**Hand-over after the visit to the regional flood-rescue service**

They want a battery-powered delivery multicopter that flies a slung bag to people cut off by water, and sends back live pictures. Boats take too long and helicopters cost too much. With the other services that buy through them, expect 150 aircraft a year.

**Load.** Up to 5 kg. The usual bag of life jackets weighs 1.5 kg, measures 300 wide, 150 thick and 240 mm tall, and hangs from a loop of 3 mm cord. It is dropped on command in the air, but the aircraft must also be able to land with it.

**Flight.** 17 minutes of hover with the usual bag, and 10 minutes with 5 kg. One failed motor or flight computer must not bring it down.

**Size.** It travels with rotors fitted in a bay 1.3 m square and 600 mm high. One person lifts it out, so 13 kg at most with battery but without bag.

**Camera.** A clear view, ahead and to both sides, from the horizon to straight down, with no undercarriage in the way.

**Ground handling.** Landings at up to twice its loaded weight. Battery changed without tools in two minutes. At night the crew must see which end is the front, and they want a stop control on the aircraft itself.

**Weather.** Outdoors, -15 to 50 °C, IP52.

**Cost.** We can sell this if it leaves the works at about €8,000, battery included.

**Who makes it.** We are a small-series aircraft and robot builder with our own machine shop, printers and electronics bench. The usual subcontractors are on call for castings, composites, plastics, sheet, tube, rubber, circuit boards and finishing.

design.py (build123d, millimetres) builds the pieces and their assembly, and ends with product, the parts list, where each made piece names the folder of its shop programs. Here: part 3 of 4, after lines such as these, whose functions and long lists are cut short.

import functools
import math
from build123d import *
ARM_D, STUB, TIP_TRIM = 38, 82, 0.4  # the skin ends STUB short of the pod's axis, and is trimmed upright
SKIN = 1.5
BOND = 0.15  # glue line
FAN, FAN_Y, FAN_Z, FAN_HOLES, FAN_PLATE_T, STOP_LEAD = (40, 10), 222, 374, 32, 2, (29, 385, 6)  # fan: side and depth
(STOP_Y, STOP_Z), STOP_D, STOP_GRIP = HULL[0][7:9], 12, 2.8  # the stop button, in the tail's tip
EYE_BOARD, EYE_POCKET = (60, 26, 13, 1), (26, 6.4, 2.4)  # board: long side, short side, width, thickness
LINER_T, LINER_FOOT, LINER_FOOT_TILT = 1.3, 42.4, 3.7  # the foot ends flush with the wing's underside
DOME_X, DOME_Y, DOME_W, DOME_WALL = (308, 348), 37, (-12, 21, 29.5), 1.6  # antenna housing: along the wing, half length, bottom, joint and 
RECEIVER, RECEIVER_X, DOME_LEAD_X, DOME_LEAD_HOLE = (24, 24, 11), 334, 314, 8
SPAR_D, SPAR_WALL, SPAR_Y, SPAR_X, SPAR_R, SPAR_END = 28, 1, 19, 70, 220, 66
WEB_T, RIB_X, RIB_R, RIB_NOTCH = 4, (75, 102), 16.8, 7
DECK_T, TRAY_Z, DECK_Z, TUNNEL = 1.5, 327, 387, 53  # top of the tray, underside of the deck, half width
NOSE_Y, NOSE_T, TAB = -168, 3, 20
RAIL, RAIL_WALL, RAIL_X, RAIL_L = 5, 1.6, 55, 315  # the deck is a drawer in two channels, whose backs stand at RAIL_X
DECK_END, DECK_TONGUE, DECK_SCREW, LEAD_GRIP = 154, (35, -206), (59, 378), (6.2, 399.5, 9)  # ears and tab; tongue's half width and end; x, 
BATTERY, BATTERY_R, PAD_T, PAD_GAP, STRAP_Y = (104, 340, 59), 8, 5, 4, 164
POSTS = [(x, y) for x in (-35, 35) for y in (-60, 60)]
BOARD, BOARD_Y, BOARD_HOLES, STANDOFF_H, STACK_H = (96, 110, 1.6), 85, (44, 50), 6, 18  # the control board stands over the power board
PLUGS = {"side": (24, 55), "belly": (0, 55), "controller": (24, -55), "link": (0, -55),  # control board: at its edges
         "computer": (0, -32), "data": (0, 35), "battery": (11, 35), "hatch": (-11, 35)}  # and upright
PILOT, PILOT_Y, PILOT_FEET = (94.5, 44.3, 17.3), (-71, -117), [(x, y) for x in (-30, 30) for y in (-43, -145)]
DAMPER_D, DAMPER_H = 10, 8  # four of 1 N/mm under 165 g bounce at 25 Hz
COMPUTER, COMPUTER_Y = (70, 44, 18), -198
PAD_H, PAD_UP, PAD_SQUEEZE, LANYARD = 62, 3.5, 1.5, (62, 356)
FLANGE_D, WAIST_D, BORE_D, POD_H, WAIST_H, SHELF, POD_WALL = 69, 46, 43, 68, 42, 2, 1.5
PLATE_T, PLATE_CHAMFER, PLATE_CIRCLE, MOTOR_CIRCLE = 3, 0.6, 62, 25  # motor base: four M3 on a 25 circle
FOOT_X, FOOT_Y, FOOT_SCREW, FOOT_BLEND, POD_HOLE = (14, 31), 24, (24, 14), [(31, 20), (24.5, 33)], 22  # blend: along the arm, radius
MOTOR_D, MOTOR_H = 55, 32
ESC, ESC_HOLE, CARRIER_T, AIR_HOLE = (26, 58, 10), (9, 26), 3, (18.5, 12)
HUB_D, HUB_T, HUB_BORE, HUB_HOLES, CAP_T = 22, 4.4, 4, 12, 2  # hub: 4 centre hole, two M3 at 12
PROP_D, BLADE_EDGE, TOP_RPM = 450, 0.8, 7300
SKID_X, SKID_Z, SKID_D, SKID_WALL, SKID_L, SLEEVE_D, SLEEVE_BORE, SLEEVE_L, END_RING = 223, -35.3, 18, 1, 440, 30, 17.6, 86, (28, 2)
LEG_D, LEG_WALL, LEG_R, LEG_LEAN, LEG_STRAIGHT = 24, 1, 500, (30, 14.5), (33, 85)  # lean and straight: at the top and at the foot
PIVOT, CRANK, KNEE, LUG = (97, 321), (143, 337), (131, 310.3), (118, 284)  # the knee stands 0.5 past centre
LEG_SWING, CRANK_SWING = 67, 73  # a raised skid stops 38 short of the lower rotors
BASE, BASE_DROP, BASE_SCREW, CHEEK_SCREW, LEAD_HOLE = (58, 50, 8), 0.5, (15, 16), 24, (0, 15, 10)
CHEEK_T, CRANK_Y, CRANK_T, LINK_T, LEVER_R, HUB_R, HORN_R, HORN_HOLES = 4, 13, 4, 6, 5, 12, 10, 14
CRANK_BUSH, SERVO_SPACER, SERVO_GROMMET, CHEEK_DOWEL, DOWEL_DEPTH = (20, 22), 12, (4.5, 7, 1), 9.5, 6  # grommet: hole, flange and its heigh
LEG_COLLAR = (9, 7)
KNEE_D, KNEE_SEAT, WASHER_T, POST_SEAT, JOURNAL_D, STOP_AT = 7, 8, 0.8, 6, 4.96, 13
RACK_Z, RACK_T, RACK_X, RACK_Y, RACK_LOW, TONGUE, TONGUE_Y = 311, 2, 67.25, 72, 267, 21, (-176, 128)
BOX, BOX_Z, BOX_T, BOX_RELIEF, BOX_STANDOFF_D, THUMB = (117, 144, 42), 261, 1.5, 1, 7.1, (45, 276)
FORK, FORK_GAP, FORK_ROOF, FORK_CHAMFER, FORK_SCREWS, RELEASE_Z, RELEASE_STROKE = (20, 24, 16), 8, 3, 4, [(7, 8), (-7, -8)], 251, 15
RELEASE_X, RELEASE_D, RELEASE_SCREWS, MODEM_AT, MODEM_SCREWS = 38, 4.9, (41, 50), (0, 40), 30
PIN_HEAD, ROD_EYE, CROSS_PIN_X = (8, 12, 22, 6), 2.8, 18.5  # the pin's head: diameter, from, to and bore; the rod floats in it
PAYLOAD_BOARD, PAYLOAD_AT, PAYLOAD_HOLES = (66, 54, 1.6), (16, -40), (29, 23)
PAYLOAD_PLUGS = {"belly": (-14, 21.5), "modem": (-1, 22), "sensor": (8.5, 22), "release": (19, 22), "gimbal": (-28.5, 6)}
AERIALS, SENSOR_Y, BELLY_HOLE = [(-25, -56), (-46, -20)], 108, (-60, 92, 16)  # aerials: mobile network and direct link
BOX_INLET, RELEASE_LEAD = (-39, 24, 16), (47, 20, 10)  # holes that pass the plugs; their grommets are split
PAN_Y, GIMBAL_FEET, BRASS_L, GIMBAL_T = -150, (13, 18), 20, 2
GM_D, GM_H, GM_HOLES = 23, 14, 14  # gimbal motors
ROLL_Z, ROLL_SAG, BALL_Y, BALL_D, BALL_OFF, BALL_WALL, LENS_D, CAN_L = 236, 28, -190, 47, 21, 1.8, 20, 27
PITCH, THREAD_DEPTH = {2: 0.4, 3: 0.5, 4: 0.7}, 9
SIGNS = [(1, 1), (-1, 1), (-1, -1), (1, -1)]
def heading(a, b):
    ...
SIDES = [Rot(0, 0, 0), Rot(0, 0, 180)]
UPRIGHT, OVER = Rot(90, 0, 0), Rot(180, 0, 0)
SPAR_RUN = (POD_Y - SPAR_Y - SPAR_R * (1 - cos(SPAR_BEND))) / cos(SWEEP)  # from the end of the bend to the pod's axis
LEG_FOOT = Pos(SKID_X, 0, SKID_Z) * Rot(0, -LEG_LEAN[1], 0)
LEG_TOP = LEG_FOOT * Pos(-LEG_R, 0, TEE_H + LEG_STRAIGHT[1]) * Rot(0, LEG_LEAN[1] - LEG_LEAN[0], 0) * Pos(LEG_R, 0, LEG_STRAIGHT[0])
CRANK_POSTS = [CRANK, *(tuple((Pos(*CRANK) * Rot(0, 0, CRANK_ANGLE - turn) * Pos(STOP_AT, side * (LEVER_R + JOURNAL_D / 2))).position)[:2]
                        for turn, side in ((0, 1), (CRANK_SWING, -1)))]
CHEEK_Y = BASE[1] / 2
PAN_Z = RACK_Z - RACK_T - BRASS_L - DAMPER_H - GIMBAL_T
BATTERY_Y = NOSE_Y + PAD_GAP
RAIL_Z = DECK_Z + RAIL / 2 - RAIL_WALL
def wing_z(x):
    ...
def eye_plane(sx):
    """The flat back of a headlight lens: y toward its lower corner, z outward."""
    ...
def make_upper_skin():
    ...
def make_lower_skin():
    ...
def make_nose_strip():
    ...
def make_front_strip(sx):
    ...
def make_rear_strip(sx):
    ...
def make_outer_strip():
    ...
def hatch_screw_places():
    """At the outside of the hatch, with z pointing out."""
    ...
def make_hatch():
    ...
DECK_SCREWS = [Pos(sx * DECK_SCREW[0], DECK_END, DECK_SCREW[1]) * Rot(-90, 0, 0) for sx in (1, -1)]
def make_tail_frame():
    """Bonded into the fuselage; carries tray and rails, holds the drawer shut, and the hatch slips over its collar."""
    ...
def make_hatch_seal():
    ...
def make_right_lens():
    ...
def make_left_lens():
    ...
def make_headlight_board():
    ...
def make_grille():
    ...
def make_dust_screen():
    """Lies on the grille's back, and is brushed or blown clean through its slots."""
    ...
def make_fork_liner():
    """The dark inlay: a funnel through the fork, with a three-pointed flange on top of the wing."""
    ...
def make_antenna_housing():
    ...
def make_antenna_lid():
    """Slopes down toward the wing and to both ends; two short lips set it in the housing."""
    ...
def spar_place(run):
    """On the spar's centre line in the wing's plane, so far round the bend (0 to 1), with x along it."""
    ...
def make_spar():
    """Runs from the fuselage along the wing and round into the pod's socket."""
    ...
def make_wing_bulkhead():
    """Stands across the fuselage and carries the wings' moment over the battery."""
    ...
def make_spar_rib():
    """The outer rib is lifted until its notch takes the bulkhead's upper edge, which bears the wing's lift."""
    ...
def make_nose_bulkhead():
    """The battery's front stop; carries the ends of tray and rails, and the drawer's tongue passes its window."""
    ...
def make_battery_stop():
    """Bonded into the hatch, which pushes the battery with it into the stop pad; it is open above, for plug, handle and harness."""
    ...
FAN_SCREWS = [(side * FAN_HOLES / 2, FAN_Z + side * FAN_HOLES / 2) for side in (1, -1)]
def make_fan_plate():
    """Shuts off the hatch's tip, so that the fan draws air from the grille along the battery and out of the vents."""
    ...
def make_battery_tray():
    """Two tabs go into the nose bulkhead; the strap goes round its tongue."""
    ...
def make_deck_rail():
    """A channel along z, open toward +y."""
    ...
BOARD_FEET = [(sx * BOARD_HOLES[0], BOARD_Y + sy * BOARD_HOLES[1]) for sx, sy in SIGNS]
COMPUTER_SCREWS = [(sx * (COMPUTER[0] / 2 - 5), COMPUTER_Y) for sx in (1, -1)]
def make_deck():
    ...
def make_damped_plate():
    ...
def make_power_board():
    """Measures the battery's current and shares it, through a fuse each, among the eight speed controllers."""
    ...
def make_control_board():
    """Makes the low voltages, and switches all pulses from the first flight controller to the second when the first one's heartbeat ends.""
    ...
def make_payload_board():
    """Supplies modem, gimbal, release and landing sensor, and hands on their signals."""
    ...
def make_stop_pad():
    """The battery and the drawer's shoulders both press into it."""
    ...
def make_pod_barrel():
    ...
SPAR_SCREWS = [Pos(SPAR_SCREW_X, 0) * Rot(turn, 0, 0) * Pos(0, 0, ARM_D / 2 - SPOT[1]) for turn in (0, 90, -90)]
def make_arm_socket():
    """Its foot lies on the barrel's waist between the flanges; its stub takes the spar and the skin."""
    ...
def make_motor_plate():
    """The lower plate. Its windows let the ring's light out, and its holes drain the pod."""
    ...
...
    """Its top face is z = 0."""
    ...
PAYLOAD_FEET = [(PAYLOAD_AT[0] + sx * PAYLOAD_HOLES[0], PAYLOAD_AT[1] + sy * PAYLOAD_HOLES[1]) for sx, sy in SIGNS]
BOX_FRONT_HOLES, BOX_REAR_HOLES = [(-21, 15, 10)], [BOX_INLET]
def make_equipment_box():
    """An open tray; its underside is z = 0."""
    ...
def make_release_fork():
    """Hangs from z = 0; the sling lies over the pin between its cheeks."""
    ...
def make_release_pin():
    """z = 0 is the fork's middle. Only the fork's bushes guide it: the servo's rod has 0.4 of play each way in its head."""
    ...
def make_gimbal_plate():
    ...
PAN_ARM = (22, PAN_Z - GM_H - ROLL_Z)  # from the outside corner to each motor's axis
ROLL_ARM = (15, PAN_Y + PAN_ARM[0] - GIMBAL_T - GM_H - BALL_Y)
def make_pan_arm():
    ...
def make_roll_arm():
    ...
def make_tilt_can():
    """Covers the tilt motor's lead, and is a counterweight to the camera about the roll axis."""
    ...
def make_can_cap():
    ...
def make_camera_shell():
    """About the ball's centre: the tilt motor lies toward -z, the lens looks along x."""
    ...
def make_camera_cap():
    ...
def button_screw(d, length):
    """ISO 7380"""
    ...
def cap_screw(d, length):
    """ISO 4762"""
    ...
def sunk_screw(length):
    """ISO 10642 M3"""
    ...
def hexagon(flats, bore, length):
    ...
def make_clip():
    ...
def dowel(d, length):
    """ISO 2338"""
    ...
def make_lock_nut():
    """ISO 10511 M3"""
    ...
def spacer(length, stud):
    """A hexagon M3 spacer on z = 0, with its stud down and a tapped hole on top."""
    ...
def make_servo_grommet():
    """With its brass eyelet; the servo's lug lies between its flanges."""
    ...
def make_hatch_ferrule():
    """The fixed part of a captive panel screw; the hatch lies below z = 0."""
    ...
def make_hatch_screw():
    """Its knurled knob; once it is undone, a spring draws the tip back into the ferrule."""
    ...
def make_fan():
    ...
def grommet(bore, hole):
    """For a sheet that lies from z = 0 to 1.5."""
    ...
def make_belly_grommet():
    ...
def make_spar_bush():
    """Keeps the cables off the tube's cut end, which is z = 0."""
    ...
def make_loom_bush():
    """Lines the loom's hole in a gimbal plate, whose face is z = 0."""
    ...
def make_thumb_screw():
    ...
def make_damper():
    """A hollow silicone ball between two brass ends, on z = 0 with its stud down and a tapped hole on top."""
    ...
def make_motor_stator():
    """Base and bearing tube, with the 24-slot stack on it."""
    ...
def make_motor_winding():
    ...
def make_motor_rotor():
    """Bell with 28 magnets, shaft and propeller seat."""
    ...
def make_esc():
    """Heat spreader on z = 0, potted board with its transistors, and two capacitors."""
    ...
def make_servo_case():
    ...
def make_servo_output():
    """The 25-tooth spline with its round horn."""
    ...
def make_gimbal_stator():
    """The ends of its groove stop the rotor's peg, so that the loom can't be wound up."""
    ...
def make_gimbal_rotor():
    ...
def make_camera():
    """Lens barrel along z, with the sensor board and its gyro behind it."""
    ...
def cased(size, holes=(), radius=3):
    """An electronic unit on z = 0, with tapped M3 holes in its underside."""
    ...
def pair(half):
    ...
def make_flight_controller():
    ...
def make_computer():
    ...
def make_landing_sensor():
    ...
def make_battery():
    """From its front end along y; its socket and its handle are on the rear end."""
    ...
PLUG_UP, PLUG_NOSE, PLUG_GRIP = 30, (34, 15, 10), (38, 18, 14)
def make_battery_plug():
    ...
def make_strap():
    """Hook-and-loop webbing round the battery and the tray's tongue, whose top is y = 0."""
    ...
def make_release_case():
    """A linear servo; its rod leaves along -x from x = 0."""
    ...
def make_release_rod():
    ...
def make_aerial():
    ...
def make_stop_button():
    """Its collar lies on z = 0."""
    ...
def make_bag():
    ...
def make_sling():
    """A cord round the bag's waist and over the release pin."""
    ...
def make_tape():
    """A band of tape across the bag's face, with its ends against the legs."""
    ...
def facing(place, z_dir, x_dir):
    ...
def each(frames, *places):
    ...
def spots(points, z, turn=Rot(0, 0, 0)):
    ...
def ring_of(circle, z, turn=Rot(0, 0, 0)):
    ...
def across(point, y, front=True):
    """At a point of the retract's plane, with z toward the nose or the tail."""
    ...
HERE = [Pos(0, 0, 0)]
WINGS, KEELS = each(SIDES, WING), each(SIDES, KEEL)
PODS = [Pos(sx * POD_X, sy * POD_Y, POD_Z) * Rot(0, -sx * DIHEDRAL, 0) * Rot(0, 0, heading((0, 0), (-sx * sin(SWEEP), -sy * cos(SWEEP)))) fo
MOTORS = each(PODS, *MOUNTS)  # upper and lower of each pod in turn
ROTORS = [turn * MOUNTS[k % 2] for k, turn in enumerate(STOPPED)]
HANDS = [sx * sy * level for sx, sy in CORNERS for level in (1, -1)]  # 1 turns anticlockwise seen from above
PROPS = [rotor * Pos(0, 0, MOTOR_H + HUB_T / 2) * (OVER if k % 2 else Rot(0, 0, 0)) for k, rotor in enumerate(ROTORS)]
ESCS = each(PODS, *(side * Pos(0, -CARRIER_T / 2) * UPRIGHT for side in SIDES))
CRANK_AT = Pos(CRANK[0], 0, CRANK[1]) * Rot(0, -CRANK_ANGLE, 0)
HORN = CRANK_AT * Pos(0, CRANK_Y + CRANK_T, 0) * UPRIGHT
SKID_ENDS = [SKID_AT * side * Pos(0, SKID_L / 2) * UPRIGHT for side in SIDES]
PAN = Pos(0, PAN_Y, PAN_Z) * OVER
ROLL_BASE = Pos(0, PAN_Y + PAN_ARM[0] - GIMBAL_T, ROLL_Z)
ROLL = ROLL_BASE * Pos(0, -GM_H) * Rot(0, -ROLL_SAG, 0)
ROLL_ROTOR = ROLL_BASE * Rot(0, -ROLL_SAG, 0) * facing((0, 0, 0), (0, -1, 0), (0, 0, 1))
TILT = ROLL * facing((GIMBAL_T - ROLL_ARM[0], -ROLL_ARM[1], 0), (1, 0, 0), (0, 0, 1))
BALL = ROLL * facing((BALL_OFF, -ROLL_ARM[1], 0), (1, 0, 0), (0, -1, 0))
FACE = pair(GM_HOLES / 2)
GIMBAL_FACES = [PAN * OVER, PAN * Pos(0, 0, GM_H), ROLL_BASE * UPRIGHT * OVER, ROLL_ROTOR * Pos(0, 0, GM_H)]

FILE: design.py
BOX_TOP, BOARD_Z, PAYLOAD_Z = BOX_Z + BOX_T, DECK_Z + STANDOFF_H, BOX_Z + STANDOFF_H
CONTROL_Z = BOARD_Z + BOARD[2] + STACK_H
THUMBS = [side * Pos(0, sy * THUMB[0], THUMB[1]) * Rot(0, 90, 0) for side in SIDES for sy in (1, -1)]
PLUG = Pos(0, BATTERY_Y + BATTERY[1], TRAY_Z + PLUG_UP)

SPARS = each(WINGS, Rot(0, 0, 0), OVER)

AT = {
    "Spar": SPARS,
    "Spar bush": each(SPARS, Pos(SPAR_X, SPAR_Y) * Rot(0, -90, 0), spar_place(1) * Pos(SPAR_RUN - SPAR_END, 0) * Rot(0, 90, 0)),
    "Spar rib": [side * facing((x - WEB_T / 2, 0, wing_z(x)), (1, 0, 0), (0, 1, 0)) for side in SIDES for x in RIB_X],
    "Wing bulkhead": [Pos(0, WEB_T / 2) * UPRIGHT],
    "Nose bulkhead": [Pos(0, NOSE_Y) * UPRIGHT],
    "Battery tray": [Pos(0, 0, TRAY_Z - DECK_T)],
    "Payload post": spots(POSTS, TRAY_Z, OVER),
    "Deck rail": [facing((sx * RAIL_X, NOSE_Y - NOSE_T, RAIL_Z), (0, 1, 0), (0, 0, -sx)) for sx in (1, -1)],
    "Deck insert": each(DECK_SCREWS, Pos(0, 0, -0.1)),
    "Deck": [Pos(0, 0, DECK_Z)],
    "Deck screw": each(DECK_SCREWS, Pos(0, 0, DECK_T)),
    "Lead grommet": [across((sx * LEAD_GRIP[0], LEAD_GRIP[1]), DECK_END, False) for sx in (1, -1)],
    "Deck standoff": spots(BOARD_FEET + PILOT_FEET, DECK_Z),
    "Power board": [Pos(0, BOARD_Y, BOARD_Z)],
    "Board spacer": spots(BOARD_FEET, BOARD_Z + BOARD[2]),
    "Control board": [Pos(0, BOARD_Y, CONTROL_Z)],
    "Board screw": spots(BOARD_FEET, CONTROL_Z + BOARD[2]) + spots(PAYLOAD_FEET, PAYLOAD_Z + PAYLOAD_BOARD[2]),
    "Damper": spots(PILOT_FEET, BOARD_Z) + spots(GIMBAL_POSTS, RACK_Z - RACK_T - BRASS_L, OVER),
    "Damped plate": [Pos(0, 0, BOARD_Z + DAMPER_H)],
    "Damper screw": spots(PILOT_FEET, BOARD_Z + DAMPER_H + DECK_T) + spots(GIMBAL_POSTS, PAN_Z, OVER),
    "Flight controller": spots([(0, y) for y in PILOT_Y], BOARD_Z + DAMPER_H + DECK_T),
    "Computer": [Pos(0, COMPUTER_Y, DECK_Z) * OVER],
    "Avionics screw": spots(COMPUTER_SCREWS, DECK_Z + DECK_T),
    "Battery stop": [Pos(0, BATTERY_Y + BATTERY[1] + NOSE_T) * UPRIGHT],
    "Fan plate": [Pos(0, FAN_Y) * UPRIGHT],
    "Fan": [across((0, FAN_Z), FAN_Y, False)],
    "Fan screw": [across(p, FAN_Y + FAN[1], False) for p in FAN_SCREWS],
    "Fan nut": [across(p, FAN_Y - FAN_PLATE_T) for p in FAN_SCREWS],
    "Stop button": [across((0, STOP_Z), STOP_Y - 0.05, False)],
    "Button nut": [across((0, STOP_Z), STOP_Y - STOP_GRIP)],
    "Stop pad": [across((0, TRAY_Z + PAD_UP), NOSE_Y + PAD_T)],
    "Battery": [Pos(0, BATTERY_Y, TRAY_Z)],
    "Battery plug": [PLUG * UPRIGHT],
    "Battery strap": [Pos(0, STRAP_Y, TRAY_Z) * UPRIGHT],
    "Headlight board": [eye_plane(sx).location * Pos(0, 0, -EYE_BOARD[3] - 0.05) for sx in (1, -1)],
    "Fork liner": each(WINGS, Pos(0, 0, ARM_D / 2 + BOND + LINER_T)),
    "Antenna housing": WINGS,
    "Antenna lid": WINGS,
    "Satellite receiver": each(WINGS, Pos(RECEIVER_X, 0, DOME_W[2] - DOME_WALL - 0.05) * OVER),
    "Outer seam strip": SIDES,
    "Arm socket": PODS,
    "Spar screw, thread lock": each(PODS, *SPAR_SCREWS),
    "Pod barrel": PODS,
    "Foot screw, thread lock": each(PODS, *(flip * Pos(FOOT_SCREW[0], sy * FOOT_SCREW[1], WAIST_H / 2 + SHELF) for flip in (Rot(0, 0, 0), OVER) for sy in (1, -1))),
    "Controller carrier": each(PODS, Pos(0, CARRIER_T / 2) * UPRIGHT),
    "Speed controller": ESCS,
    "Controller screw, thread lock": each(ESCS, *spots([ESC_HOLE, (-ESC_HOLE[0], -ESC_HOLE[1])], 2)),
    "Red ring board": each(PODS[:2], OVER * Pos(0, 0, POD_H / 2)),
    "Blue ring board": each(PODS[2:], OVER * Pos(0, 0, POD_H / 2)),
    "Light ring": MOTORS[1::2],
    "Motor plate": MOTORS[1::2],
    "Upper motor plate": MOTORS[::2],
    "Plate screw, thread lock": each(MOTORS, *ring_of(PLATE_CIRCLE, 0)),
    "Motor screw, thread lock": each(MOTORS, *ring_of(MOTOR_CIRCLE, -PLATE_T, OVER)),
    "Motor stator": MOTORS,
    "Motor winding": MOTORS,
    "Motor bearing": each(MOTORS, Pos(0, 0, 2), Pos(0, 0, 20)),
    "Motor rotor": ROTORS,
    "Anticlockwise propeller": [place for place, hand in zip(PROPS, HANDS) if hand > 0],
    "Clockwise propeller": [place for place, hand in zip(PROPS, HANDS) if hand < 0],
    "Propeller plate": each(ROTORS, Pos(0, 0, MOTOR_H + HUB_T)),
    "Propeller screw, thread lock": each(ROTORS, *spots(pair(HUB_HOLES / 2), MOTOR_H + HUB_T + CAP_T)),
    "Hard point": KEELS,
    "Leg saddle": KEELS,
    "Lead sleeve": each(KEELS, Pos(*LEAD_HOLE[:2], -BASE_DROP - BASE[2])),
    "Leg base": each(KEELS, Pos(0, 0, -BASE_DROP)),
    "Base screw, thread lock": each(KEELS, *spots([(sx * BASE_SCREW[0], sy * BASE_SCREW[1]) for sx, sy in SIGNS], -BASE_DROP - BASE[2], OVER)),
    "Servo cheek": each(SIDES, across(PIVOT, CHEEK_Y + CHEEK_T)),
    "Idler cheek": each(SIDES, across(PIVOT, -CHEEK_Y)),
    "Cheek screw, thread lock": each(SIDES, *(across(p, sy * (CHEEK_Y + CHEEK_T), sy < 0) for sy in (1, -1) for p in CHEEK_HOLES)),
    "Cheek dowel": each(SIDES, *(across(p, sy * (CHEEK_Y - DOWEL_DEPTH), sy < 0) for sy in (1, -1) for p in CHEEK_DOWELS)),
    "Crank bush": each(SIDES, across(CRANK, CHEEK_Y, False)),
    "Servo spacer": each(SIDES, *(across(p, CHEEK_Y + CHEEK_T, False) for p in SERVO_SCREWS)),
    "Servo grommet": each(SIDES, *(across(p, CHEEK_Y + CHEEK_T + SERVO_SPACER, False) for p in SERVO_SCREWS)),
    "Leg servo": each(SIDES, across(CRANK, SERVO_Y)),
    "Servo horn": each(SIDES, HORN * Pos(0, 0, -JOURNAL_L - 5)),
    "Servo screw, thread lock": each(SIDES, *(across(p, SERVO_Y + 9.5 + SERVO_GROMMET[2], False) for p in SERVO_SCREWS)),
    "Drive crank": each(SIDES, HORN),
    "Horn screw, thread lock": each(SIDES, *(HORN * Pos(x, y, CRANK_T - 0.04) for x, y in pair(HORN_HOLES / 2))),
    "Idler crank": each(SIDES, CRANK_AT * Pos(0, -CRANK_Y - CRANK_T, 0) * Rot(-90, 0, 0)),
    "Crank post": each(SIDES, *(across(p, -CHEEK_Y, False) for p in CRANK_POSTS)),
    "Post screw, thread lock": each(SIDES, *(across(p, -CHEEK_Y - CHEEK_T) for p in CRANK_POSTS)),
    "Knee pin": each(SIDES, across(KNEE, KNEE_PIN_L / 2)),
    "Knee washer": each(SIDES, across(KNEE, -CRANK_Y - CRANK_T)),
    "Knee bolt, thread lock": each(SIDES, across(KNEE, -CRANK_Y - CRANK_T - WASHER_T)),
    "Link": each(SIDES, across(KNEE, LINK_T / 2) * Rot(0, 0, heading(KNEE, LUG))),
    "Lug pin": each(SIDES, across(LUG, LEG_D / 2)),
    "Leg socket": each(SIDES, LEG_TOP),
    "Pivot bush": each(SIDES, *(across(PIVOT, sy * KNUCKLE_Y, sy < 0) for sy in (1, -1))),
    "Pivot pin": each(SIDES, across(PIVOT, -CHEEK_Y - CHEEK_T)),
    "Pivot clip": each(SIDES, across(PIVOT, PIN_GRIP - CHEEK_Y - CHEEK_T + 0.05, False)),
    "Leg": each(SIDES, LEG_TOP),
    "Leg collar": each(SIDES, LEG_TOP * INWARD * Pos(0, 0, LEG_D / 2)),
    "Leg screw, thread lock": each(SIDES, LEG_TOP * INWARD * Pos(0, 0, LEG_D / 2 + LEG_COLLAR[1])),
    "Foot tube": each(SIDES, LEG_FOOT),
    "Foot pin": each(SIDES, LEG_FOOT * FOOT_PIN_AT * Pos(0, 0, -LEG_D / 2)),
    "Tee half": each(SIDES, *each([LEG_FOOT], *SIDES)),
    "Skid": each(SIDES, SKID_ENDS[0]),
    "Skid sleeve": each(SIDES, *(end * Pos(0, 0, END_RING[1]) for end in SKID_ENDS)),
    "End ring": each(SIDES, *SKID_ENDS),
    "Rack": [Pos(0, 0, RACK_Z)],
    "Rack screw, thread lock": spots(POSTS, RACK_Z - RACK_T, OVER),
    "Landing camera and rangefinder": [Pos(0, SENSOR_Y, RACK_Z - RACK_T) * OVER],
    "Tongue screw": spots(SENSOR_SCREWS + GIMBAL_POSTS, RACK_Z),
    "Equipment box": [Pos(0, 0, BOX_Z)],
    "Box standoff": each(THUMBS, Pos(0, 0, BOX[0] / 2 - BOX_T)),
    "Thumb screw": each(THUMBS, Pos(0, 0, RACK_X)),
    "Grommet": [Pos(*RELEASE_LEAD[:2], BOX_TOP) * OVER],
    "Inlet grommet": [across((BOX_INLET[0], BOX_Z + BOX_INLET[1]), BOX[1] / 2 - BOX_T, False)],
    "Payload standoff": spots(PAYLOAD_FEET, BOX_Z),
    "Payload board": [Pos(*PAYLOAD_AT, PAYLOAD_Z)],
    "Modem": [Pos(*MODEM_AT, BOX_TOP)],
    "Modem aerial": spots(AERIALS, BOX_Z),
    "Aerial nut": spots(AERIALS, BOX_TOP),
    "Gimbal controller": [across((BOX_FRONT_HOLES[0][0], BOX_Z + BOX_FRONT_HOLES[0][1]), -BOX[1] / 2)],
    "Box screw, thread lock": spots(FORK_SCREWS + [(x, 0) for x in RELEASE_SCREWS],
                                    BOX_TOP) + spots([(MODEM_AT[0] + x, MODEM_AT[1]) for x, y in pair(MODEM_SCREWS)], BOX_Z, OVER),
    "Release fork": [Pos(0, 0, BOX_Z)],
    "Release bush": [side * Pos(FORK[0] / 2, 0, RELEASE_Z) * Rot(0, 90, 0) for side in SIDES],
    "Release servo": [Pos(RELEASE_X, 0, RELEASE_Z)],
    "Release rod": [Pos(RELEASE_X, 0, RELEASE_Z) * Rot(0, -90, 0)],
    "Release pin": [Pos(0, 0, RELEASE_Z) * Rot(0, 90, 0)],
    "Release cross pin": [across((CROSS_PIN_X, RELEASE_Z), PIN_HEAD[0] / 2)],
    "Brass standoff": spots(GIMBAL_POSTS, RACK_Z - RACK_T, OVER),
    "Gimbal plate": [Pos(0, PAN_Y, PAN_Z)],
    "Gimbal stator": [PAN, ROLL_BASE * UPRIGHT, TILT],
    "Gimbal rotor": [PAN, ROLL_ROTOR, TILT],
    "Pan arm": [facing((0, PAN_Y + PAN_ARM[0], PAN_Z - GM_H), (0, 0, -1), (0, -1, 0))],
    "Roll arm": [ROLL * Pos(-ROLL_ARM[0], 0) * UPRIGHT],
    "Loom bush": each(GIMBAL_FACES, Pos(0, 0, GIMBAL_T)),
    "Gimbal screw": each([*GIMBAL_FACES, TILT * Pos(0, 0, GM_H + 0.4)], *spots(FACE, GIMBAL_T)),
    "Tilt can": [TILT * OVER * Pos(0, 0, GIMBAL_T)],
    "Can screw": each([TILT * OVER], *spots(FACE, GIMBAL_T + 4)),
    "Can cap": [TILT * OVER * Pos(0, 0, GIMBAL_T + CAN_L - 4)],
    "Camera shell": [BALL],
    "Camera cap": [BALL],
    "Camera": [BALL * Rot(0, 90, 0)],
}


LIFT = SLEEVE_D / 2 - SKID_Z  # all heights above are counted from so far over the ground


def lifted(point):
    """The same point once the product stands on the ground."""
    return [point[0], point[1], round(point[2] + LIFT, 3)]


def placed(name, piece):
    return [Pos(0, 0, LIFT) * place * piece for place in AT.get(name, HERE)]


if __name__ == "__main__":
    AT["Hatch ferrule"] = AT["Hatch screw"] = hatch_screw_places()
    AT["Hatch insert"] = each(AT["Hatch ferrule"], Pos(0, 0, -SKIN - 0.7))
    assembly = Compound(children=[
        *placed("Lower skin", make_lower_skin()),  # Lower skin
        *placed("Upper skin", make_upper_skin()),  # Upper skin
        *placed("Nose seam strip", make_nose_strip()),  # Nose seam strip
        *placed("Right front seam strip", make_front_strip(1)),  # Right front seam strip
        *placed("Left front seam strip", make_front_strip(-1)),  # Left front seam strip
        *placed("Right rear seam strip", make_rear_strip(1)),  # Right rear seam strip
        *placed("Left rear seam strip", make_rear_strip(-1)),  # Left rear seam strip
        *placed("Outer seam strip", make_outer_strip()),  # Outer seam strip
        *placed("Nose grille", make_grille()),  # Nose grille
        *placed("Dust screen", make_dust_screen()),  # Dust screen
        *placed("Belly grommet", make_belly_grommet()),  # Belly grommet
        *placed("Right lens", make_right_lens()),  # Right lens
        *placed("Left lens", make_left_lens()),  # Left lens
        *placed("Headlight board", make_headlight_board()),  # Headlight board
        *placed("Fork liner", make_fork_liner()),  # Fork liner
        *placed("Antenna housing", make_antenna_housing()),  # Antenna housing
        *placed("Antenna lid", make_antenna_lid()),  # Antenna lid
        *placed("Satellite receiver", cased(RECEIVER, radius=2)),  # Satellite receiver
        *placed("Tail frame", make_tail_frame()),  # Tail frame
        *placed("Hatch insert", tube(4, 3, -4)),  # Hatch insert
        *placed("Hatch seal", make_hatch_seal()),  # Hatch seal
        *placed("Hatch", make_hatch()),  # Hatch
        *placed("Battery stop", make_battery_stop()),  # Battery stop
        *placed("Fan plate", make_fan_plate()),  # Fan plate
        *placed("Fan", make_fan()),  # Fan
        *placed("Fan screw", button_screw(3, 16)),  # Fan screw
        *placed("Fan nut", make_lock_nut()),  # Fan nut
        *placed("Stop button", make_stop_button()),  # Stop button
        *placed("Button nut", hexagon(14, STOP_D, 2)),  # Button nut
        *placed("Hatch ferrule", make_hatch_ferrule()),  # Hatch ferrule
        *placed("Hatch screw", make_hatch_screw()),  # Hatch screw
        *placed("Wing bulkhead", make_wing_bulkhead()),  # Wing bulkhead

        *placed("Nose bulkhead", make_nose_bulkhead()),  # Nose bulkhead
        *placed("Spar rib", make_spar_rib()),  # Spar rib
        *placed("Spar", make_spar()),  # Spar
        *placed("Spar bush", make_spar_bush()),  # Spar bush
        *placed("Battery tray", make_battery_tray()),  # Battery tray
        *placed("Payload post", tube(7.1, 4, 16)),  # Payload post
        *placed("Deck rail", make_deck_rail()),  # Deck rail
        *placed("Deck insert", tube(4, 3, -4)),  # Deck insert
        *placed("Deck", make_deck()),  # Deck
        *placed("Deck screw", button_screw(3, 6)),  # Deck screw
        *placed("Lead grommet", grommet(6, LEAD_GRIP[2])),  # Lead grommet
        *placed("Deck standoff", tube(4.2, 3, STANDOFF_H)),  # Deck standoff
        *placed("Power board", make_power_board()),  # Power board
        *placed("Board spacer", spacer(STACK_H, 6)),  # Board spacer
        *placed("Control board", make_control_board()),  # Control board
        *placed("Board screw", button_screw(3, 6)),  # Board screw
        *placed("Damper", make_damper()),  # Damper
        *placed("Damped plate", make_damped_plate()),  # Damped plate
        *placed("Damper screw", button_screw(3, 6)),  # Damper screw
        *placed("Flight controller", make_flight_controller()),  # Flight controller
        *placed("Computer", make_computer()),  # Computer
        *placed("Avionics screw", button_screw(3, 6)),  # Avionics screw
        *placed("Stop pad", make_stop_pad()),  # Stop pad
        *placed("Battery", make_battery()),  # Battery
        *placed("Battery plug", make_battery_plug()),  # Battery plug
        *placed("Battery strap", make_strap()),  # Battery strap
        *placed("Arm socket", make_arm_socket()),  # Arm socket
        *placed("Spar screw, thread lock", button_screw(4, 6)),  # Spar screw, thread lock
        *placed("Pod barrel", make_pod_barrel()),  # Pod barrel
        *placed("Foot screw, thread lock", button_screw(3, 8)),  # Foot screw, thread lock
        *placed("Controller carrier", make_esc_carrier()),  # Controller carrier
        *placed("Speed controller", make_esc()),  # Speed controller
        *placed("Controller screw, thread lock", button_screw(3, 6)),  # Controller screw, thread lock
        *placed("Red ring board", make_ring_board()),  # Red ring board
        *placed("Blue ring board", make_ring_board()),  # Blue ring board
        *placed("Light ring", make_light_ring()),  # Light ring
        *placed("Motor plate", make_motor_plate()),  # Motor plate
        *placed("Upper motor plate", make_upper_motor_plate()),  # Upper motor plate
        *placed("Plate screw, thread lock", button_screw(3, 10)),  # Plate screw, thread lock
        *placed("Motor screw, thread lock", button_screw(3, 8)),  # Motor screw, thread lock
        *placed("Motor stator", make_motor_stator()),  # Motor stator
        *placed("Motor winding", make_motor_winding()),  # Motor winding
        *placed("Motor bearing", tube(13, 5, 4)),  # Motor bearing
        *placed("Motor rotor", make_motor_rotor()),  # Motor rotor
        *placed("Anticlockwise propeller", make_ccw_propeller()),  # Anticlockwise propeller
        *placed("Clockwise propeller", make_cw_propeller()),  # Clockwise propeller
        *placed("Propeller plate", make_propeller_plate()),  # Propeller plate
        *placed("Propeller screw, thread lock", cap_screw(3, 12)),  # Propeller screw, thread lock
        *placed("Hard point", make_hard_point()),  # Hard point
        *placed("Leg saddle", make_leg_saddle()),  # Leg saddle
        *placed("Lead sleeve", tube(LEAD_HOLE[2] - 0.1, 3, 15)),  # Lead sleeve
        *placed("Leg base", make_leg_base()),  # Leg base
        *placed("Base screw, thread lock", button_screw(4, 16)),  # Base screw, thread lock
        *placed("Servo cheek", make_servo_cheek()),  # Servo cheek
        *placed("Idler cheek", make_idler_cheek()),  # Idler cheek
        *placed("Cheek screw, thread lock", button_screw(3, 10)),  # Cheek screw, thread lock
        *placed("Cheek dowel", dowel(3, DOWEL_DEPTH + CHEEK_T)),  # Cheek dowel
        *placed("Crank bush", tube(CRANK_BUSH[1] + 0.04, CRANK_BUSH[0] + 0.02, CHEEK_T)),  # Crank bush
        *placed("Servo spacer", spacer(SERVO_SPACER, CHEEK_T)),  # Servo spacer
        *placed("Servo grommet", make_servo_grommet()),  # Servo grommet
        *placed("Leg servo", make_servo_case()),  # Leg servo
        *placed("Servo horn", make_servo_output()),  # Servo horn
        *placed("Servo screw, thread lock", button_screw(3, 10)),  # Servo screw, thread lock
        *placed("Drive crank", make_drive_crank()),  # Drive crank
        *placed("Horn screw, thread lock", sunk_screw(20)),  # Horn screw, thread lock
        *placed("Idler crank", make_idler_crank()),  # Idler crank
        *placed("Crank post", make_crank_post()),  # Crank post
        *placed("Post screw, thread lock", button_screw(4, 6)),  # Post screw, thread lock
        *placed("Knee pin", make_knee_pin()),  # Knee pin
        *placed("Knee washer", tube(9, 4.3, WASHER_T)),  # Knee washer
        *placed("Knee bolt, thread lock", cap_screw(4, 35)),  # Knee bolt, thread lock
        *placed("Link", make_link()),  # Link
        *placed("Lug pin", dowel(4, LEG_D)),  # Lug pin
        *placed("Leg socket", make_leg_socket()),  # Leg socket
        *placed("Pivot bush", make_pivot_bush()),  # Pivot bush
        *placed("Pivot pin", make_pivot_pin()),  # Pivot pin
        *placed("Pivot clip", make_clip()),  # Pivot clip
        *placed("Leg", make_leg()),  # Leg
        *placed("Leg collar", tube(LEG_COLLAR[0], 4.2, LEG_COLLAR[1])),  # Leg collar
        *placed("Leg screw, thread lock", cap_screw(4, 14)),  # Leg screw, thread lock
        *placed("Foot tube", make_foot_tube()),  # Foot tube
        *placed("Foot pin", dowel(3, LEG_D)),  # Foot pin
        *placed("Tee half", make_tee_half()),  # Tee half
        *placed("Skid", make_skid()),  # Skid
        *placed("Skid sleeve", make_skid_sleeve()),  # Skid sleeve
        *placed("End ring", make_end_ring()),  # End ring
        *placed("Rack", make_rack()),  # Rack
        *placed("Rack screw, thread lock", button_screw(4, 12)),  # Rack screw, thread lock
        *placed("Landing camera and rangefinder", make_landing_sensor()),  # Landing camera and rangefinder
        *placed("Tongue screw", button_screw(3, 6)),  # Tongue screw
        *placed("Equipment box", make_equipment_box()),  # Equipment box
        *placed("Box standoff", tube(7.1, 4, 8)),  # Box standoff
        *placed("Thumb screw", make_thumb_screw()),  # Thumb screw
        *placed("Grommet", grommet(2.5, RELEASE_LEAD[2])),  # Grommet
        *placed("Inlet grommet", grommet(9, BOX_INLET[2])),  # Inlet grommet
        *placed("Payload standoff", tube(4.2, 3, STANDOFF_H)),  # Payload standoff
        *placed("Payload board", make_payload_board()),  # Payload board
        *placed("Modem", cased((70, 44, 16), pair(MODEM_SCREWS))),  # Modem
        *placed("Modem aerial", make_aerial()),  # Modem aerial
        *placed("Aerial nut", hexagon(10, 6, 3.2)),  # Aerial nut
        *placed("Gimbal controller", cased((30, 16, 8), radius=2)),  # Gimbal controller
        *placed("Box screw, thread lock", button_screw(3, 6)),  # Box screw, thread lock
        *placed("Release fork", make_release_fork()),  # Release fork
        *placed("Release bush", make_pivot_bush()),  # Release bush
        *placed("Release servo", make_release_case()),  # Release servo
        *placed("Release rod", make_release_rod()),  # Release rod
        *placed("Release pin", make_release_pin()),  # Release pin
        *placed("Release cross pin", dowel(2, PIN_HEAD[0])),  # Release cross pin
        *placed("Brass standoff", hexagon(5, 3, BRASS_L)),  # Brass standoff
        *placed("Gimbal plate", make_gimbal_plate()),  # Gimbal plate
        *placed("Gimbal stator", make_gimbal_stator()),  # Gimbal stator
        *placed("Gimbal rotor", make_gimbal_rotor()),  # Gimbal rotor
        *placed("Pan arm", make_pan_arm()),  # Pan arm
        *placed("Roll arm", make_roll_arm()),  # Roll arm
        *placed("Loom bush", make_loom_bush()),  # Loom bush
        *placed("Gimbal screw", cap_screw(2, 5)),  # Gimbal screw
        *placed("Tilt can", make_tilt_can()),  # Tilt can
        *placed("Can screw", cap_screw(2, 10)),  # Can screw
        *placed("Can cap", make_can_cap()),  # Can cap
        *placed("Camera shell", make_camera_shell()),  # Camera shell
        *placed("Camera cap", make_camera_cap()),  # Camera cap
        *placed("Camera", make_camera()),  # Camera
        *placed("Bag", make_bag()),  # Bag
        *placed("Sling", make_sling()),  # Sling
        *placed("Tape", make_tape()),  # Tape
    ])


# ---------------------------------------------------------------- The product

def copies(name, *which):
    """Names of these copies of a piece, counted from 0; of all, if none is given."""
    return [f"{name}-{k + 1}" for k in which or range(len(AT.get(name, HERE)))]


def share(name, k, of):
    """The copies that belong to the k-th of so many like assemblies."""
    n = len(AT[name]) // of
    return range(k * n, (k + 1) * n)


def at(place, x=0, y=0, z=0):
    return [round(v, 3) for v in (place * Pos(x, y, z)).position]


def way(place, x=0, y=0, z=1):
    return [round(v, 5) for v in (place * Pos(x, y, z)).position - place.position]


def made(folder, material, finish):
    return {"folder": folder, "material": material, "finish": finish}


def unit(name, grams, finish="black plastic", material="ABS", threads=()):
    return {"bought": name, "grams": grams, "finish": finish, "material": material, **({"threads": list(threads)} if threads else {})}


def thread(d, start, end, male=False, pitch=None):
    return {"male": male, "d": d, "pitch": pitch or PITCH[d], "from": list(start), "to": list(end)}


def tapped(points, d, z0, z1):
    return [thread(d, (x, y, z0), (x, y, z1)) for x, y in points]


def spacer_threads(length, stud):
    return [thread(3, (0, 0, 0), (0, 0, -stud), True), thread(3, (0, 0, length), (0, 0, length - 8))]


def screw(name, finish="stainless steel"):
    return {"bought": name, "finish": finish, "material": "stainless steel 304"}


ALU, SHEET, LAMINATE, STAINLESS = "aluminium 6061-T6", "aluminium 5052-H32", "phenolic laminate", "stainless steel 303"
WHITE, BLACK, SILVER = "#eef0f4 paint", "#1c1c1e anodised", "#d9dce2 anodised"
MOTOR = "brushless outrunner motor 5012, 200 rpm/V, 44.4 V, 23 A peak, sensorless, with two 695 bearings"
SERVO_UNIT = "geared servo 12 V, 2.5 A stall, 2 N m rated, 6 N m stall, 400:1 steel gears, with potentiometer, keyed socket and 25T horn"
GIMBAL_MOTOR = "brushless gimbal motor 1806, 12 V, hollow shaft, with magnetic encoder and hard stop"
LINEAR_SERVO = "linear servo 12 V 0.5 A, 15 mm stroke, 40 N rated, 50 N stall, with potentiometer and end stops"
CAPTIVE_SCREW = "captive panel screw M3 with knurled knob, spring and flare-in ferrule"
SEAM_STRIP = {"bought": "polycarbonate strip 10 x 0.8, cut to length", "material": "PC", "finish": "clear", "flexible": True}
SEAM_STRIPS = [f"{name} seam strip" for name in ("Nose", "Right front", "Left front", "Right rear", "Left rear", "Outer")]

# Screws that aren't named for thread lock have a nylon locking patch, but for the hatch's.
PIECES = {
    "Lower skin": made("lower_skin", "PC", WHITE),
    "Upper skin": made("upper_skin", "PC", WHITE),
    "Hatch": made("hatch", "PC", WHITE),
    **{name: SEAM_STRIP for name in SEAM_STRIPS},
    "Fork liner": made("fork_liner", "PC", "#202124 plastic"),
    "Nose grille": made("grille", "resin", "#45464c paint"),
    "Dust screen": {**unit("woven stainless wire cloth, 0.075 mesh, cut to the grille", 1, "blackened steel", "stainless steel 304"), "flexible": True},
    "Belly grommet": unit("split grommet for a 16 hole, for two leads of 4 and 3", 2, "black rubber", "rubber EPDM"),
    "Right lens": made("right_lens", "resin", "clear"),
    "Left lens": made("left_lens", "resin", "clear"),
    "Headlight board": made("headlight_board", "FR4", "white plastic"),
    "Antenna housing": made("antenna_housing", "resin", WHITE),
    "Antenna lid": made("antenna_lid", "resin", WHITE),
    "Satellite receiver": unit("RTK satellite receiver under its patch antenna, with compass, 5 V 0.5 W, CAN", 14, "#c9b48a plastic"),
    "Tail frame": made("tail_frame", "ASA", "#303134 plastic"),
    "Hatch insert": {"bought": "INSERT M3x4"},
    "Hatch seal": {**unit("sponge seal strip 2.2 x 2.2, joined to a ring", 1, "black rubber", "foam"), "flexible": True},
    "Battery stop": made("battery_stop", LAMINATE, "#26272a plastic"),
    "Fan plate": made("fan_plate", LAMINATE, "#26272a plastic"),
    "Fan": unit("fan 40 x 10, 12 V 1.2 W, IP55, with dust screen", 15),
    "Fan screw": screw("ISO7380 M3x16"),
    "Fan nut": screw("ISO10511 M3"),
    "Stop button": unit("latching stop button 24 V 0.5 A, closes when pressed, IP67, M12 panel bush", 9, "red plastic",
                        threads=[thread(STOP_D, (0, 0, 0), (0, 0, -10), True, 0.75)]),
    "Button nut": unit("panel nut M12 x 0.75", 1, "nickel", "brass C360", [thread(STOP_D, (0, 0, 0), (0, 0, 2), False, 0.75)]),
    "Hatch ferrule": unit(CAPTIVE_SCREW, 0.6, "aluminium", ALU),
    "Hatch screw": unit(CAPTIVE_SCREW, 1.6, "aluminium", ALU, [thread(3, (0, 0, 0), (0, 0, -6), True)]),
    "Wing bulkhead": made("wing_bulkhead", LAMINATE, "#26272a plastic"),
    "Nose bulkhead": made("nose_bulkhead", LAMINATE, "#26272a plastic"),
    "Spar rib": made("spar_rib", ALU, "aluminium"),
    "Spar": made("spar", ALU, BLACK),
    "Spar bush": unit("nylon cable bush for a 26 hole, 22 bore", 0.8, material="PA6"),
    "Battery tray": made("battery_tray", SHEET, "aluminium"),
    "Payload post": {"bought": "STANDOFF M4x16"},
    "Deck rail": made("deck_rail", "aluminium 6063-T6", "aluminium"),
    "Deck insert": {"bought": "INSERT M3x4"},
    "Deck": made("deck", SHEET, "aluminium"),
    "Deck screw": screw("ISO7380 M3x6"),
    "Lead grommet": unit("grommet 6 x 9 for 1.5 sheet", 0.4, "black rubber", "rubber EPDM"),
    "Deck standoff": {"bought": "STANDOFF M3x6"},
    "Power board": made("power_board", "FR4", "green plastic"),
    "Board spacer": unit("aluminium hexagon spacer M3 x 18, male and female", 1.2, "aluminium", ALU, spacer_threads(STACK_H, 6)),
    "Control board": made("control_board", "FR4", "green plastic"),
    "Board screw": screw("ISO7380 M3x6"),
    "Damper": unit("hollow silicone ball mount 10 x 8, 1 N/mm, M3 male and female", 1.2, "black rubber", "silicone",
                   [thread(3, (0, 0, 0), (0, 0, -4), True), thread(3, (0, 0, DAMPER_H), (0, 0, DAMPER_H / 2))]),
    "Damped plate": made("damped_plate", SHEET, "aluminium"),
    "Damper screw": screw("ISO7380 M3x6"),
    "Flight controller": unit("flight controller on carrier, 5 V 3 W, three inertial sensors, barometer, 14 outputs, CAN, inputs for battery volts and amps", 70, "#e8761c plastic"),
    "Computer": unit("vision computer 12 V 8 W with heat sink", 65, "#34363a anodised", ALU, tapped(pair(COMPUTER[0] / 2 - 5), 3, 0, 6)),
    "Avionics screw": screw("ISO7380 M3x6"),
    "Stop pad": made("stop_pad", "foam", "black rubber"),
    "Battery": unit("lithium battery 12S 44.4 V 20 Ah 10C in a hard case with handle; protection board with thermistor, fuel gauge on CAN, "
                    "main switch with a remote stop input, and 250 A fuse", 4400, "#2b2d33 plastic"),
    "Battery plug": unit("anti-spark battery plug, keyed, two 9 mm contacts for 120 A lasting and 250 A peak, and four signal pins", 34, "#e6b800 plastic", "PA6"),
    "Battery strap": {**unit("hook-and-loop battery strap 14 wide", 5, "#c02020 plastic", "fabric"), "flexible": True},
    "Arm socket": made("arm_socket", ALU, SILVER),
    "Spar screw, thread lock": screw("ISO7380 M4x6"),
    "Pod barrel": made("pod_barrel", ALU, SILVER),
    "Foot screw, thread lock": screw("ISO7380 M3x8"),
    "Controller carrier": made("esc_carrier", SHEET, "aluminium"),
    "Speed controller": unit("brushless speed controller 12S 40 A, potted to IP67, on a heat spreader", 26, "#1f5e3a anodised", ALU),
    "Controller screw, thread lock": screw("ISO7380 M3x6"),
    "Red ring board": made("red_ring_board", "FR4", "#d8d8d8 plastic"),
    "Blue ring board": made("blue_ring_board", "FR4", "#d8d8d8 plastic"),
    "Light ring": made("light_ring", "PC", "clear"),
    "Motor plate": made("motor_plate", ALU, SILVER),
    "Upper motor plate": made("upper_motor_plate", ALU, SILVER),
    "Plate screw, thread lock": screw("ISO7380 M3x10"),
    "Motor screw, thread lock": screw("ISO7380 M3x8"),
    "Motor stator": unit(MOTOR, 68, BLACK, ALU, [thread(3, at(p), at(p, z=6.5)) for p in ring_of(MOTOR_CIRCLE, 0)]),
    "Motor winding": unit(MOTOR, 36, "copper", "copper"),
    "Motor bearing": unit(MOTOR, 2.5, "steel", "bearing steel 100Cr6"),
    "Motor rotor": unit(MOTOR, 62, BLACK, ALU, tapped(pair(HUB_HOLES / 2), 3, MOTOR_H, MOTOR_H - 6.6)),
    "Anticlockwise propeller": unit("carbon propeller 450 x 165 pitch, anticlockwise, balanced, for 8000 rpm", 36, "#26272b plastic", "carbon fibre"),
    "Clockwise propeller": unit("carbon propeller 450 x 165 pitch, clockwise, balanced, for 8000 rpm", 36, "#26272b plastic", "carbon fibre"),
    "Propeller plate": made("propeller_plate", SHEET, BLACK),
    "Propeller screw, thread lock": screw("ISO4762 M3x12", "blackened steel"),
    "Hard point": made("hard_point", ALU, "aluminium"),
    "Leg saddle": made("leg_saddle", "ASA", "#303134 plastic"),
    "Lead sleeve": unit("slit silicone sleeve 10 x 3, 15 long", 1, "black rubber", "silicone"),
    "Leg base": made("leg_base", ALU, BLACK),
    "Base screw, thread lock": screw("ISO7380 M4x16"),
    "Servo cheek": made("servo_cheek", ALU, BLACK),
    "Idler cheek": made("idler_cheek", ALU, BLACK),
    "Cheek screw, thread lock": screw("ISO7380 M3x10", "blackened steel"),
    "Cheek dowel": screw("ISO2338 3x10"),
    "Crank bush": unit("plain polymer bearing bush 20 x 22 x 4", 0.4, "#4a4d52 plastic", "acetal (POM)"),
    "Servo spacer": unit("aluminium hexagon spacer M3 x 12, male and female", 0.8, BLACK, ALU, spacer_threads(SERVO_SPACER, CHEEK_T)),
    "Servo grommet": unit("servo grommet with brass eyelet for M3", 0.2, "black rubber", "rubber EPDM"),
    "Leg servo": unit(SERVO_UNIT, 64, BLACK, ALU),
    "Servo horn": unit(SERVO_UNIT, 8, BLACK, ALU, tapped(pair(HORN_HOLES / 2), 3, 5, 2)),
    "Servo screw, thread lock": screw("ISO7380 M3x10"),
    "Drive crank": made("drive_crank", ALU, BLACK),
    "Horn screw, thread lock": screw("ISO10642 M3x20"),
    "Idler crank": made("idler_crank", ALU, BLACK),
    "Crank post": made("crank_post", STAINLESS, "stainless steel"),
    "Post screw, thread lock": screw("ISO7380 M4x6", "blackened steel"),
    "Knee pin": made("knee_pin", "stainless steel 420", "stainless steel"),
    "Knee washer": screw("ISO7089 M4"),
    "Knee bolt, thread lock": screw("ISO4762 M4x35"),
    "Link": made("link", ALU, BLACK),
    "Lug pin": screw("ISO2338 4x24"),
    "Leg socket": made("leg_socket", ALU, BLACK),
    "Pivot bush": made("pivot_bush", "phosphor bronze", "bronze"),
    "Pivot pin": made("pivot_pin", STAINLESS, "stainless steel"),
    "Pivot clip": screw("DIN6799 4"),
    "Leg": made("leg", ALU, WHITE),
    "Leg collar": unit("aluminium spacer 9 x 4.2 x 7", 0.9, BLACK, ALU),
    "Leg screw, thread lock": screw("ISO4762 M4x14"),
    "Foot tube": made("foot_tube", ALU, "aluminium"),
    "Foot pin": screw("ISO2338 3x24"),
    "Tee half": made("tee_half", "PC", WHITE),
    "Skid": made("skid", ALU, BLACK),
    "Skid sleeve": made("skid_sleeve", "foam", "#242426 rubber"),
    "End ring": made("end_ring", "ASA", "#d6d32a plastic"),
    "Rack": made("rack", SHEET, BLACK),
    "Rack screw, thread lock": screw("ISO7380 M4x12"),
    "Landing camera and rangefinder": unit("downward camera and laser rangefinder 5 V 1 W, CAN", 20, threads=tapped(pair(SENSOR_SCREWS[0][0]), 3, 0, 6)),
    "Tongue screw": screw("ISO7380 M3x6"),
    "Equipment box": made("equipment_box", SHEET, BLACK),
    "Box standoff": {"bought": "STANDOFF M4x8"},
    "Thumb screw": unit("knurled thumb screw M4 x 8, aluminium head", 3, "aluminium", ALU, [thread(4, (0, 0, 0), (0, 0, -8), True)]),
    "Grommet": unit("split grommet 2.5 x 10 for 1.5 sheet", 0.4, "black rubber", "rubber EPDM"),
    "Inlet grommet": unit("split grommet 9 x 16 for 1.5 sheet", 0.8, "black rubber", "rubber EPDM"),
    "Payload standoff": {"bought": "STANDOFF M3x6"},
    "Payload board": made("payload_board", "FR4", "green plastic"),
    "Modem": unit("4G and 5G modem with direct 2.4 GHz data link, two aerial sockets and two Ethernet ports, sealed case, 12 V 8 W", 75, "aluminium", ALU, tapped(pair(MODEM_SCREWS), 3, 0, 6)),
    "Modem aerial": unit("stub aerial with bulkhead thread", 6, threads=[thread(6, (0, 0, 8), (0, 0, 0), True, 0.75)]),
    "Aerial nut": screw("ISO4035 M6x0.75"),
    "Gimbal controller": unit("three-axis gimbal controller with CAN and Ethernet video, 12 V 2 A", 10, "aluminium", ALU),
    "Box screw, thread lock": screw("ISO7380 M3x6"),
    "Release fork": made("release_fork", ALU, BLACK),
    "Release bush": made("pivot_bush", "phosphor bronze", "bronze"),
    "Release servo": unit(LINEAR_SERVO, 19, "#b9bcc2 anodised", ALU, tapped([(x - RELEASE_X, 0) for x in RELEASE_SCREWS], 3, 10, 4)),
    "Release rod": unit(LINEAR_SERVO, 3, "steel", STAINLESS),
    "Release pin": made("release_pin", STAINLESS, "stainless steel"),
    "Release cross pin": screw("ISO2338 2x8"),
    "Brass standoff": unit("hexagon standoff M3 x 20, tapped both ends", 2.5, "brass", "brass C360",
                           [thread(3, (0, 0, 0), (0, 0, 8)), thread(3, (0, 0, BRASS_L), (0, 0, BRASS_L - 8))]),
    "Gimbal plate": made("gimbal_plate", SHEET, BLACK),
    "Gimbal stator": unit(GIMBAL_MOTOR, 12, BLACK, ALU, tapped(FACE, 2, 0, 4.5)),
    "Gimbal rotor": unit(GIMBAL_MOTOR, 10, BLACK, ALU, tapped(FACE, 2, GM_H, GM_H - 3.8)),
    "Pan arm": made("pan_arm", SHEET, BLACK),
    "Roll arm": made("roll_arm", SHEET, BLACK),
    "Loom bush": unit("nylon shoulder bush for a 5 hole, 3 bore", 0.05, material="PA6"),
    "Gimbal screw": screw("ISO4762 M2x5"),
    "Tilt can": made("tilt_can", ALU, BLACK),
    "Can screw": screw("ISO4762 M2x10"),
    "Can cap": made("can_cap", ALU, SILVER),
    "Camera shell": made("camera_shell", "ASA", "#3c4046 paint"),
    "Camera cap": made("camera_cap", "ASA", "#3c4046 paint"),
    "Camera": unit("4K camera module with lens and gyro, 5 V 2 W", 22, "#6d7482 plastic"),
    "Bag": {**unit("life jackets in a fabric bag", 1500, "#a3102f fabric", "fabric"), "prop": True},
    "Sling": {**unit("braided cord 3 mm, knotted to a loop", 4, "#17191a fabric", "fabric"), "prop": True, "flexible": True},
    "Tape": {**unit("cloth tape 13 wide", 2, "#cfcdd6 fabric", "fabric"), "prop": True, "flexible": True},
}

POD_NAMES = ["front right", "front left", "rear left", "rear right"]
ROTOR_NAMES = [f"{pod} {level} rotor" for pod in POD_NAMES for level in ("upper", "lower")]
SIDE_NAMES = ["right", "left"]


def propeller_copy(k):
    return f"{'Anticlockwise' if HANDS[k] > 0 else 'Clockwise'} propeller-{HANDS[:k + 1].count(HANDS[k])}"


def shares(names, k, of):
    return [copy for name in names for copy in copies(name, *share(name, k, of))]


BODIES = {
    "airframe": ["Lower skin-1"],
    **{name: [*shares(["Motor rotor", "Propeller plate", "Propeller screw, thread lock"], k, 8), propeller_copy(k)] for k, name in enumerate(ROTOR_NAMES)},
    **{f"{side} crank": shares(["Servo horn", "Drive crank", "Horn screw, thread lock", "Idler crank", "Knee pin", "Knee washer", "Knee bolt, thread lock"], k, 2)
       for k, side in enumerate(SIDE_NAMES)},
    **{f"{side} link": copies("Link", k) for k, side in enumerate(SIDE_NAMES)},
    **{f"{side} leg": shares(["Leg socket", "Pivot bush", "Lug pin", "Leg", "Leg collar", "Leg screw, thread lock", "Foot tube", "Foot pin", "Tee half",
                              "Skid", "Skid sleeve", "End ring"], k, 2)
       for k, side in enumerate(SIDE_NAMES)},
    "pan": ["Gimbal rotor-1", "Pan arm-1", "Gimbal stator-2", *copies("Loom bush", 1, 2), *copies("Gimbal screw", 2, 3, 4, 5)],
    "roll": ["Gimbal rotor-2", "Roll arm-1", "Gimbal stator-3", "Tilt can-1", "Can cap-1", "Loom bush-4", *copies("Can screw"), *copies("Gimbal screw", 6, 7)],
    "camera": ["Gimbal rotor-3", "Camera shell-1", "Camera cap-1", "Camera-1", *copies("Gimbal screw", 8, 9)],
    "release": ["Release rod-1", "Release pin-1", "Release cross pin-1"],
    "load": ["Bag-1", "Sling-1", "Tape-1"],
}


def joined(how, first, *others):
    """Each copy of the others to the like-numbered copy of the first."""
    n = len(AT.get(first, HERE))
    return [[copy, f"{first}-{k + 1}", how] for other in others for k in range(n) for copy in (copies(other, *share(other, k, n)) if other in AT else copies(other))]


JOINS = [
    *joined("glue", "Lower skin", "Upper skin", "Hard point", "Wing bulkhead", "Nose bulkhead", "Tail frame"),
    *joined("glue", "Upper skin", "Right lens", "Left lens", "Fork liner", "Antenna housing", "Wing bulkhead", "Nose bulkhead", "Tail frame"),
    *(join for skin in ("Lower skin", "Upper skin") for join in joined("glue", skin, *SEAM_STRIPS)), *joined("glue", "Nose grille", "Dust screen"),
    *joined("glue", "Lower skin", "Fork liner"),  # sealed all round its foot, against rain and dust
    *joined("glue", "Wing bulkhead", "Spar rib", "Battery tray", "Deck rail", "Leg saddle"),
    *joined("glue", "Nose bulkhead", "Battery tray", "Deck rail", "Stop pad"),
    *joined("glue", "Tail frame", "Battery tray", "Deck rail", "Hatch seal"), *joined("glue", "Hatch", "Battery stop", "Fan plate"),
    *joined("glue", "Hard point", "Leg saddle", "Lead sleeve"), *joined("glue", "Leg saddle", "Spar"), *joined("glue", "Spar", "Spar bush"),
    *joined("glue", "Lower skin", "Arm socket"), *joined("glue", "Upper skin", "Arm socket"),
    *[[f"Spar-{k + 1}", f"Spar rib-{k // 2 * 2 + j}", "glue"] for k in range(4) for j in (1, 2)],
    *[[f"Arm socket-{k + 1}", f"Spar-{spar}", "glue"] for k, spar in enumerate((2, 3, 4, 1))],
    # grille, belly grommet, headlight boards, antenna lids and camera are set in silicone, which peels; the boards come out by the grille's opening
    *joined("glue", "Lower skin", "Nose grille", "Belly grommet"), ["Headlight board-1", "Right lens-1", "glue"], ["Headlight board-2", "Left lens-1", "glue"],
    *joined("glue", "Antenna lid", "Antenna housing", "Satellite receiver"), *joined("glue", "Camera shell", "Camera cap", "Camera"),
    *joined("glue", "Damped plate", "Flight controller"), ["Gimbal controller-1", "Equipment box-1", "glue"],  # foam tape, which peels off
    *joined("press", "Tail frame", "Hatch insert", "Deck insert"),  # set with heat
    *joined("press", "Battery tray", "Payload post"), *joined("press", "Deck", "Deck standoff"), *joined("press", "Equipment box", "Box standoff", "Payload standoff"),  # clinched
    *joined("press", "Hatch", "Hatch ferrule"),  # flared over inside
    ["Battery plug-1", "Battery-1", "press"],  # its sprung contacts hold it, and a hand pulls it out
    ["Battery strap-1", "Battery-1", "tie"], ["Battery strap-1", "Battery tray-1", "tie"],  # drawn tight and closed by hook and loop
    *joined("glue", "Pod barrel", "Controller carrier"),  # bedded in heat-conducting silicone, which lets go when it is pulled up
    *[[f"Light ring-{k + 1}", f"Motor plate-{k + 1}", "glue"] for k in range(4)],
    *joined("press", "Leg socket", "Pivot bush", "Lug pin"), *joined("press", "Release fork", "Release bush"),  # with retaining compound
    *joined("press", "Leg base", "Cheek dowel"), *joined("press", "Servo cheek", "Crank bush"), *joined("press", "Foot tube", "Foot pin"),
    *joined("press", "Release pin", "Release cross pin"), ["Release rod-1", "Release cross pin-1", "linked"],
    *joined("glue", "Leg", "Leg socket", "Foot tube"), *joined("glue", "Foot tube", "Tee half", "Skid"),
    *[[f"Tee half-{2 * k + 1}", f"Tee half-{2 * k + 2}", "glue"] for k in range(2)],
    *joined("glue", "Skid", "Tee half", "Skid sleeve", "End ring"),
    *[[f"Loom bush-{k + 1}", f"{plate}-1", "glue"] for k, plate in enumerate(("Gimbal plate", "Pan arm", "Pan arm", "Roll arm"))], ["Can cap-1", "Tilt can-1", "glue"],
    ["Sling-1", "Bag-1", "tie"],
    ["Tape-1", "Bag-1", "glue"],
]


def hinge(name, on, moves, place, span=None, **more):
    return {"name": name, "type": "hinge", "on": on, "moves": moves, "at": at(place), "axis": way(place), **({"range": span} if span else {}), **more}


JOINTS = [
    *[hinge(name, "airframe", name, MOTORS[k] * Pos(0, 0, 13) * (OVER if k % 2 else Rot(0, 0, 0))) for k, name in enumerate(ROTOR_NAMES)],
    *[joint for turn, side in zip(SIDES, SIDE_NAMES) for joint in (
        hinge(f"{side} retract", "airframe", f"{side} crank", turn * across(CRANK, 0, False), [0, CRANK_SWING]),
        hinge(f"{side} knee", f"{side} crank", f"{side} link", turn * across(KNEE, 0)),
        hinge(f"{side} leg", "airframe", f"{side} leg", turn * across(PIVOT, 0), [0, LEG_SWING]))],
    hinge("gimbal pan", "airframe", "pan", PAN * Pos(0, 0, 7), [-150, 150]),
    hinge("gimbal roll", "pan", "roll", ROLL_ROTOR * Pos(0, 0, 7), [-40 - ROLL_SAG, 40 - ROLL_SAG]),
    hinge("gimbal tilt", "roll", "camera", TILT * Pos(0, 0, 7), [-30, 90]),
    {"name": "release", "type": "slide", "on": "airframe", "moves": "release", "at": [RELEASE_X, 0, RELEASE_Z], "axis": [1, 0, 0], "range": [0, RELEASE_STROKE]},
    {"name": "load drop", "type": "slide", "on": "airframe", "moves": "load", "at": [0, 0, RELEASE_Z], "axis": [0, 0, -1], "range": [0, 3],
     "after": {"release": RELEASE_STROKE}, "comes_out": True, "holds_by": ["Release pin-1", "Sling-1"]},
]

DRIVES = [
    *[{"joint": name, "by": [f"Motor stator-{k + 1}", f"Motor rotor-{k + 1}"], "rated": 0.6, "peak": 1.07, "speed": 6 * TOP_RPM} for k, name in enumerate(ROTOR_NAMES)],
    *[{"joint": f"{side} retract", "by": [f"Leg servo-{k + 1}", f"Servo horn-{k + 1}"], "rated": 2, "peak": 6, "speed": 20} for k, side in enumerate(SIDE_NAMES)],
    *[{"joint": f"gimbal {axis}", "by": [f"Gimbal stator-{k + 1}", f"Gimbal rotor-{k + 1}"], "rated": 0.02, "peak": 0.04, "speed": 90}
      for k, axis in enumerate(("pan", "roll", "tilt"))],
    {"joint": "release", "by": ["Release servo-1", "Release rod-1"], "rated": 40, "peak": 50, "speed": 10},
]


# ---- Cables
# The harness is laid before the upper skin goes on, and each lead has a keyed plug at both ends. All of it that meets the drawer comes out beside it
# at the tail, and turns round into sockets that face aft: there it is plugged by hand, and once unplugged it is out of the drawer's way.

def run(body, corners, radius, place=HERE[0]):
    """Points and directions along straight runs between these corners, each rounded off."""
    points = [Vector(at(place, *c)) for c in corners]
    ways = [(b - a).normalized() for a, b in zip(points, points[1:])]
    out = [(points[0], ways[0])]
    for corner, a, b in zip(points[1:], ways, ways[1:]):
        back = radius * math.tan(math.radians(a.get_angle(b)) / 2)
        out += [(corner - a * back, a), (corner + b * back, b)]
    out.append((points[-1], ways[-1]))
    out = [item for k, item in enumerate(out) if k == 0 or (item[0] - out[k - 1][0]).length > 0.3]
    return [[body, [round(v, 2) for v in p], [round(v, 3) for v in d]] for p, d in out]


def cable(d, colour, *runs):
    return {"d": d, "finish": f"{colour} rubber", "through": [point for points in runs for point in points]}


def twin(d, points, apart=(1, 0, 0)):
    """A red and a black core side by side, which keep their distance round every bend."""
    before, asides = Vector(points[0][2]), [Vector(apart) * (d / 2 + 0.2)]
    for body, place, along in points[1:]:
        after = Vector(along)
        asides.append(asides[-1] - (before + after) * (asides[-1].dot(after) / (1 + before.dot(after))))
        before = after
    for colour, side in (("red", 1), ("black", -1)):
        yield cable(d, colour, [[body, [round(v, 2) for v in Vector(place) + aside * side], along] for (body, place, along), aside in zip(points, asides)])


BOARD_END, CONTROL_TOP = BOARD_Y + BOARD[1] / 2, CONTROL_Z + BOARD[2]


def from_plug(name, z, aside=0):
    """Up from an upright socket of the control board to that height."""
    x, y = PLUGS[name][0] + aside, BOARD_Y + PLUGS[name][1]
    return [(x, y, CONTROL_TOP), (x, y, z)]


def from_payload(name, z):
    x, y = (a + b for a, b in zip(PAYLOAD_AT, PAYLOAD_PLUGS[name]))
    return [(x, y, PAYLOAD_Z + PAYLOAD_BOARD[2]), (x, y, z)]


def round_tail(sx, socket, apex, lane):
    """Aft out of a socket at (x, z), and round into the bay's lane at (x, z)."""
    return [(sx * socket[0], BOARD_END - 10, socket[1]), (sx * socket[0], apex, socket[1]), (sx * lane[0], apex, lane[1])]


def from_side_plug(sx, place, lane, apex=None):
    """The leads of the side's signal plug are counted inward."""
    return round_tail(sx, (PLUGS["side"][0] + 8 - 2 * place, CONTROL_TOP + 4), apex or 155 + 2 * place, lane)


def from_computer(x, z):
    """Up from one of the computer's plugs, ahead of the deck's tongue, to that height."""
    return [(x, DECK_TONGUE[1] - 7, DECK_Z), (x, DECK_TONGUE[1] - 7, z)]


def through_spar(sx, sy, aside, up):
    wing, flip = WINGS[sx < 0], sx * sy
    places = [wing * (Rot(0, 0, 0) if flip > 0 else OVER) * spar_place(k / 4) for k in range(5)]
    return [["airframe", at(p, 0, aside * sy, up * flip), way(p, 1, 0, 0)] for p in places]
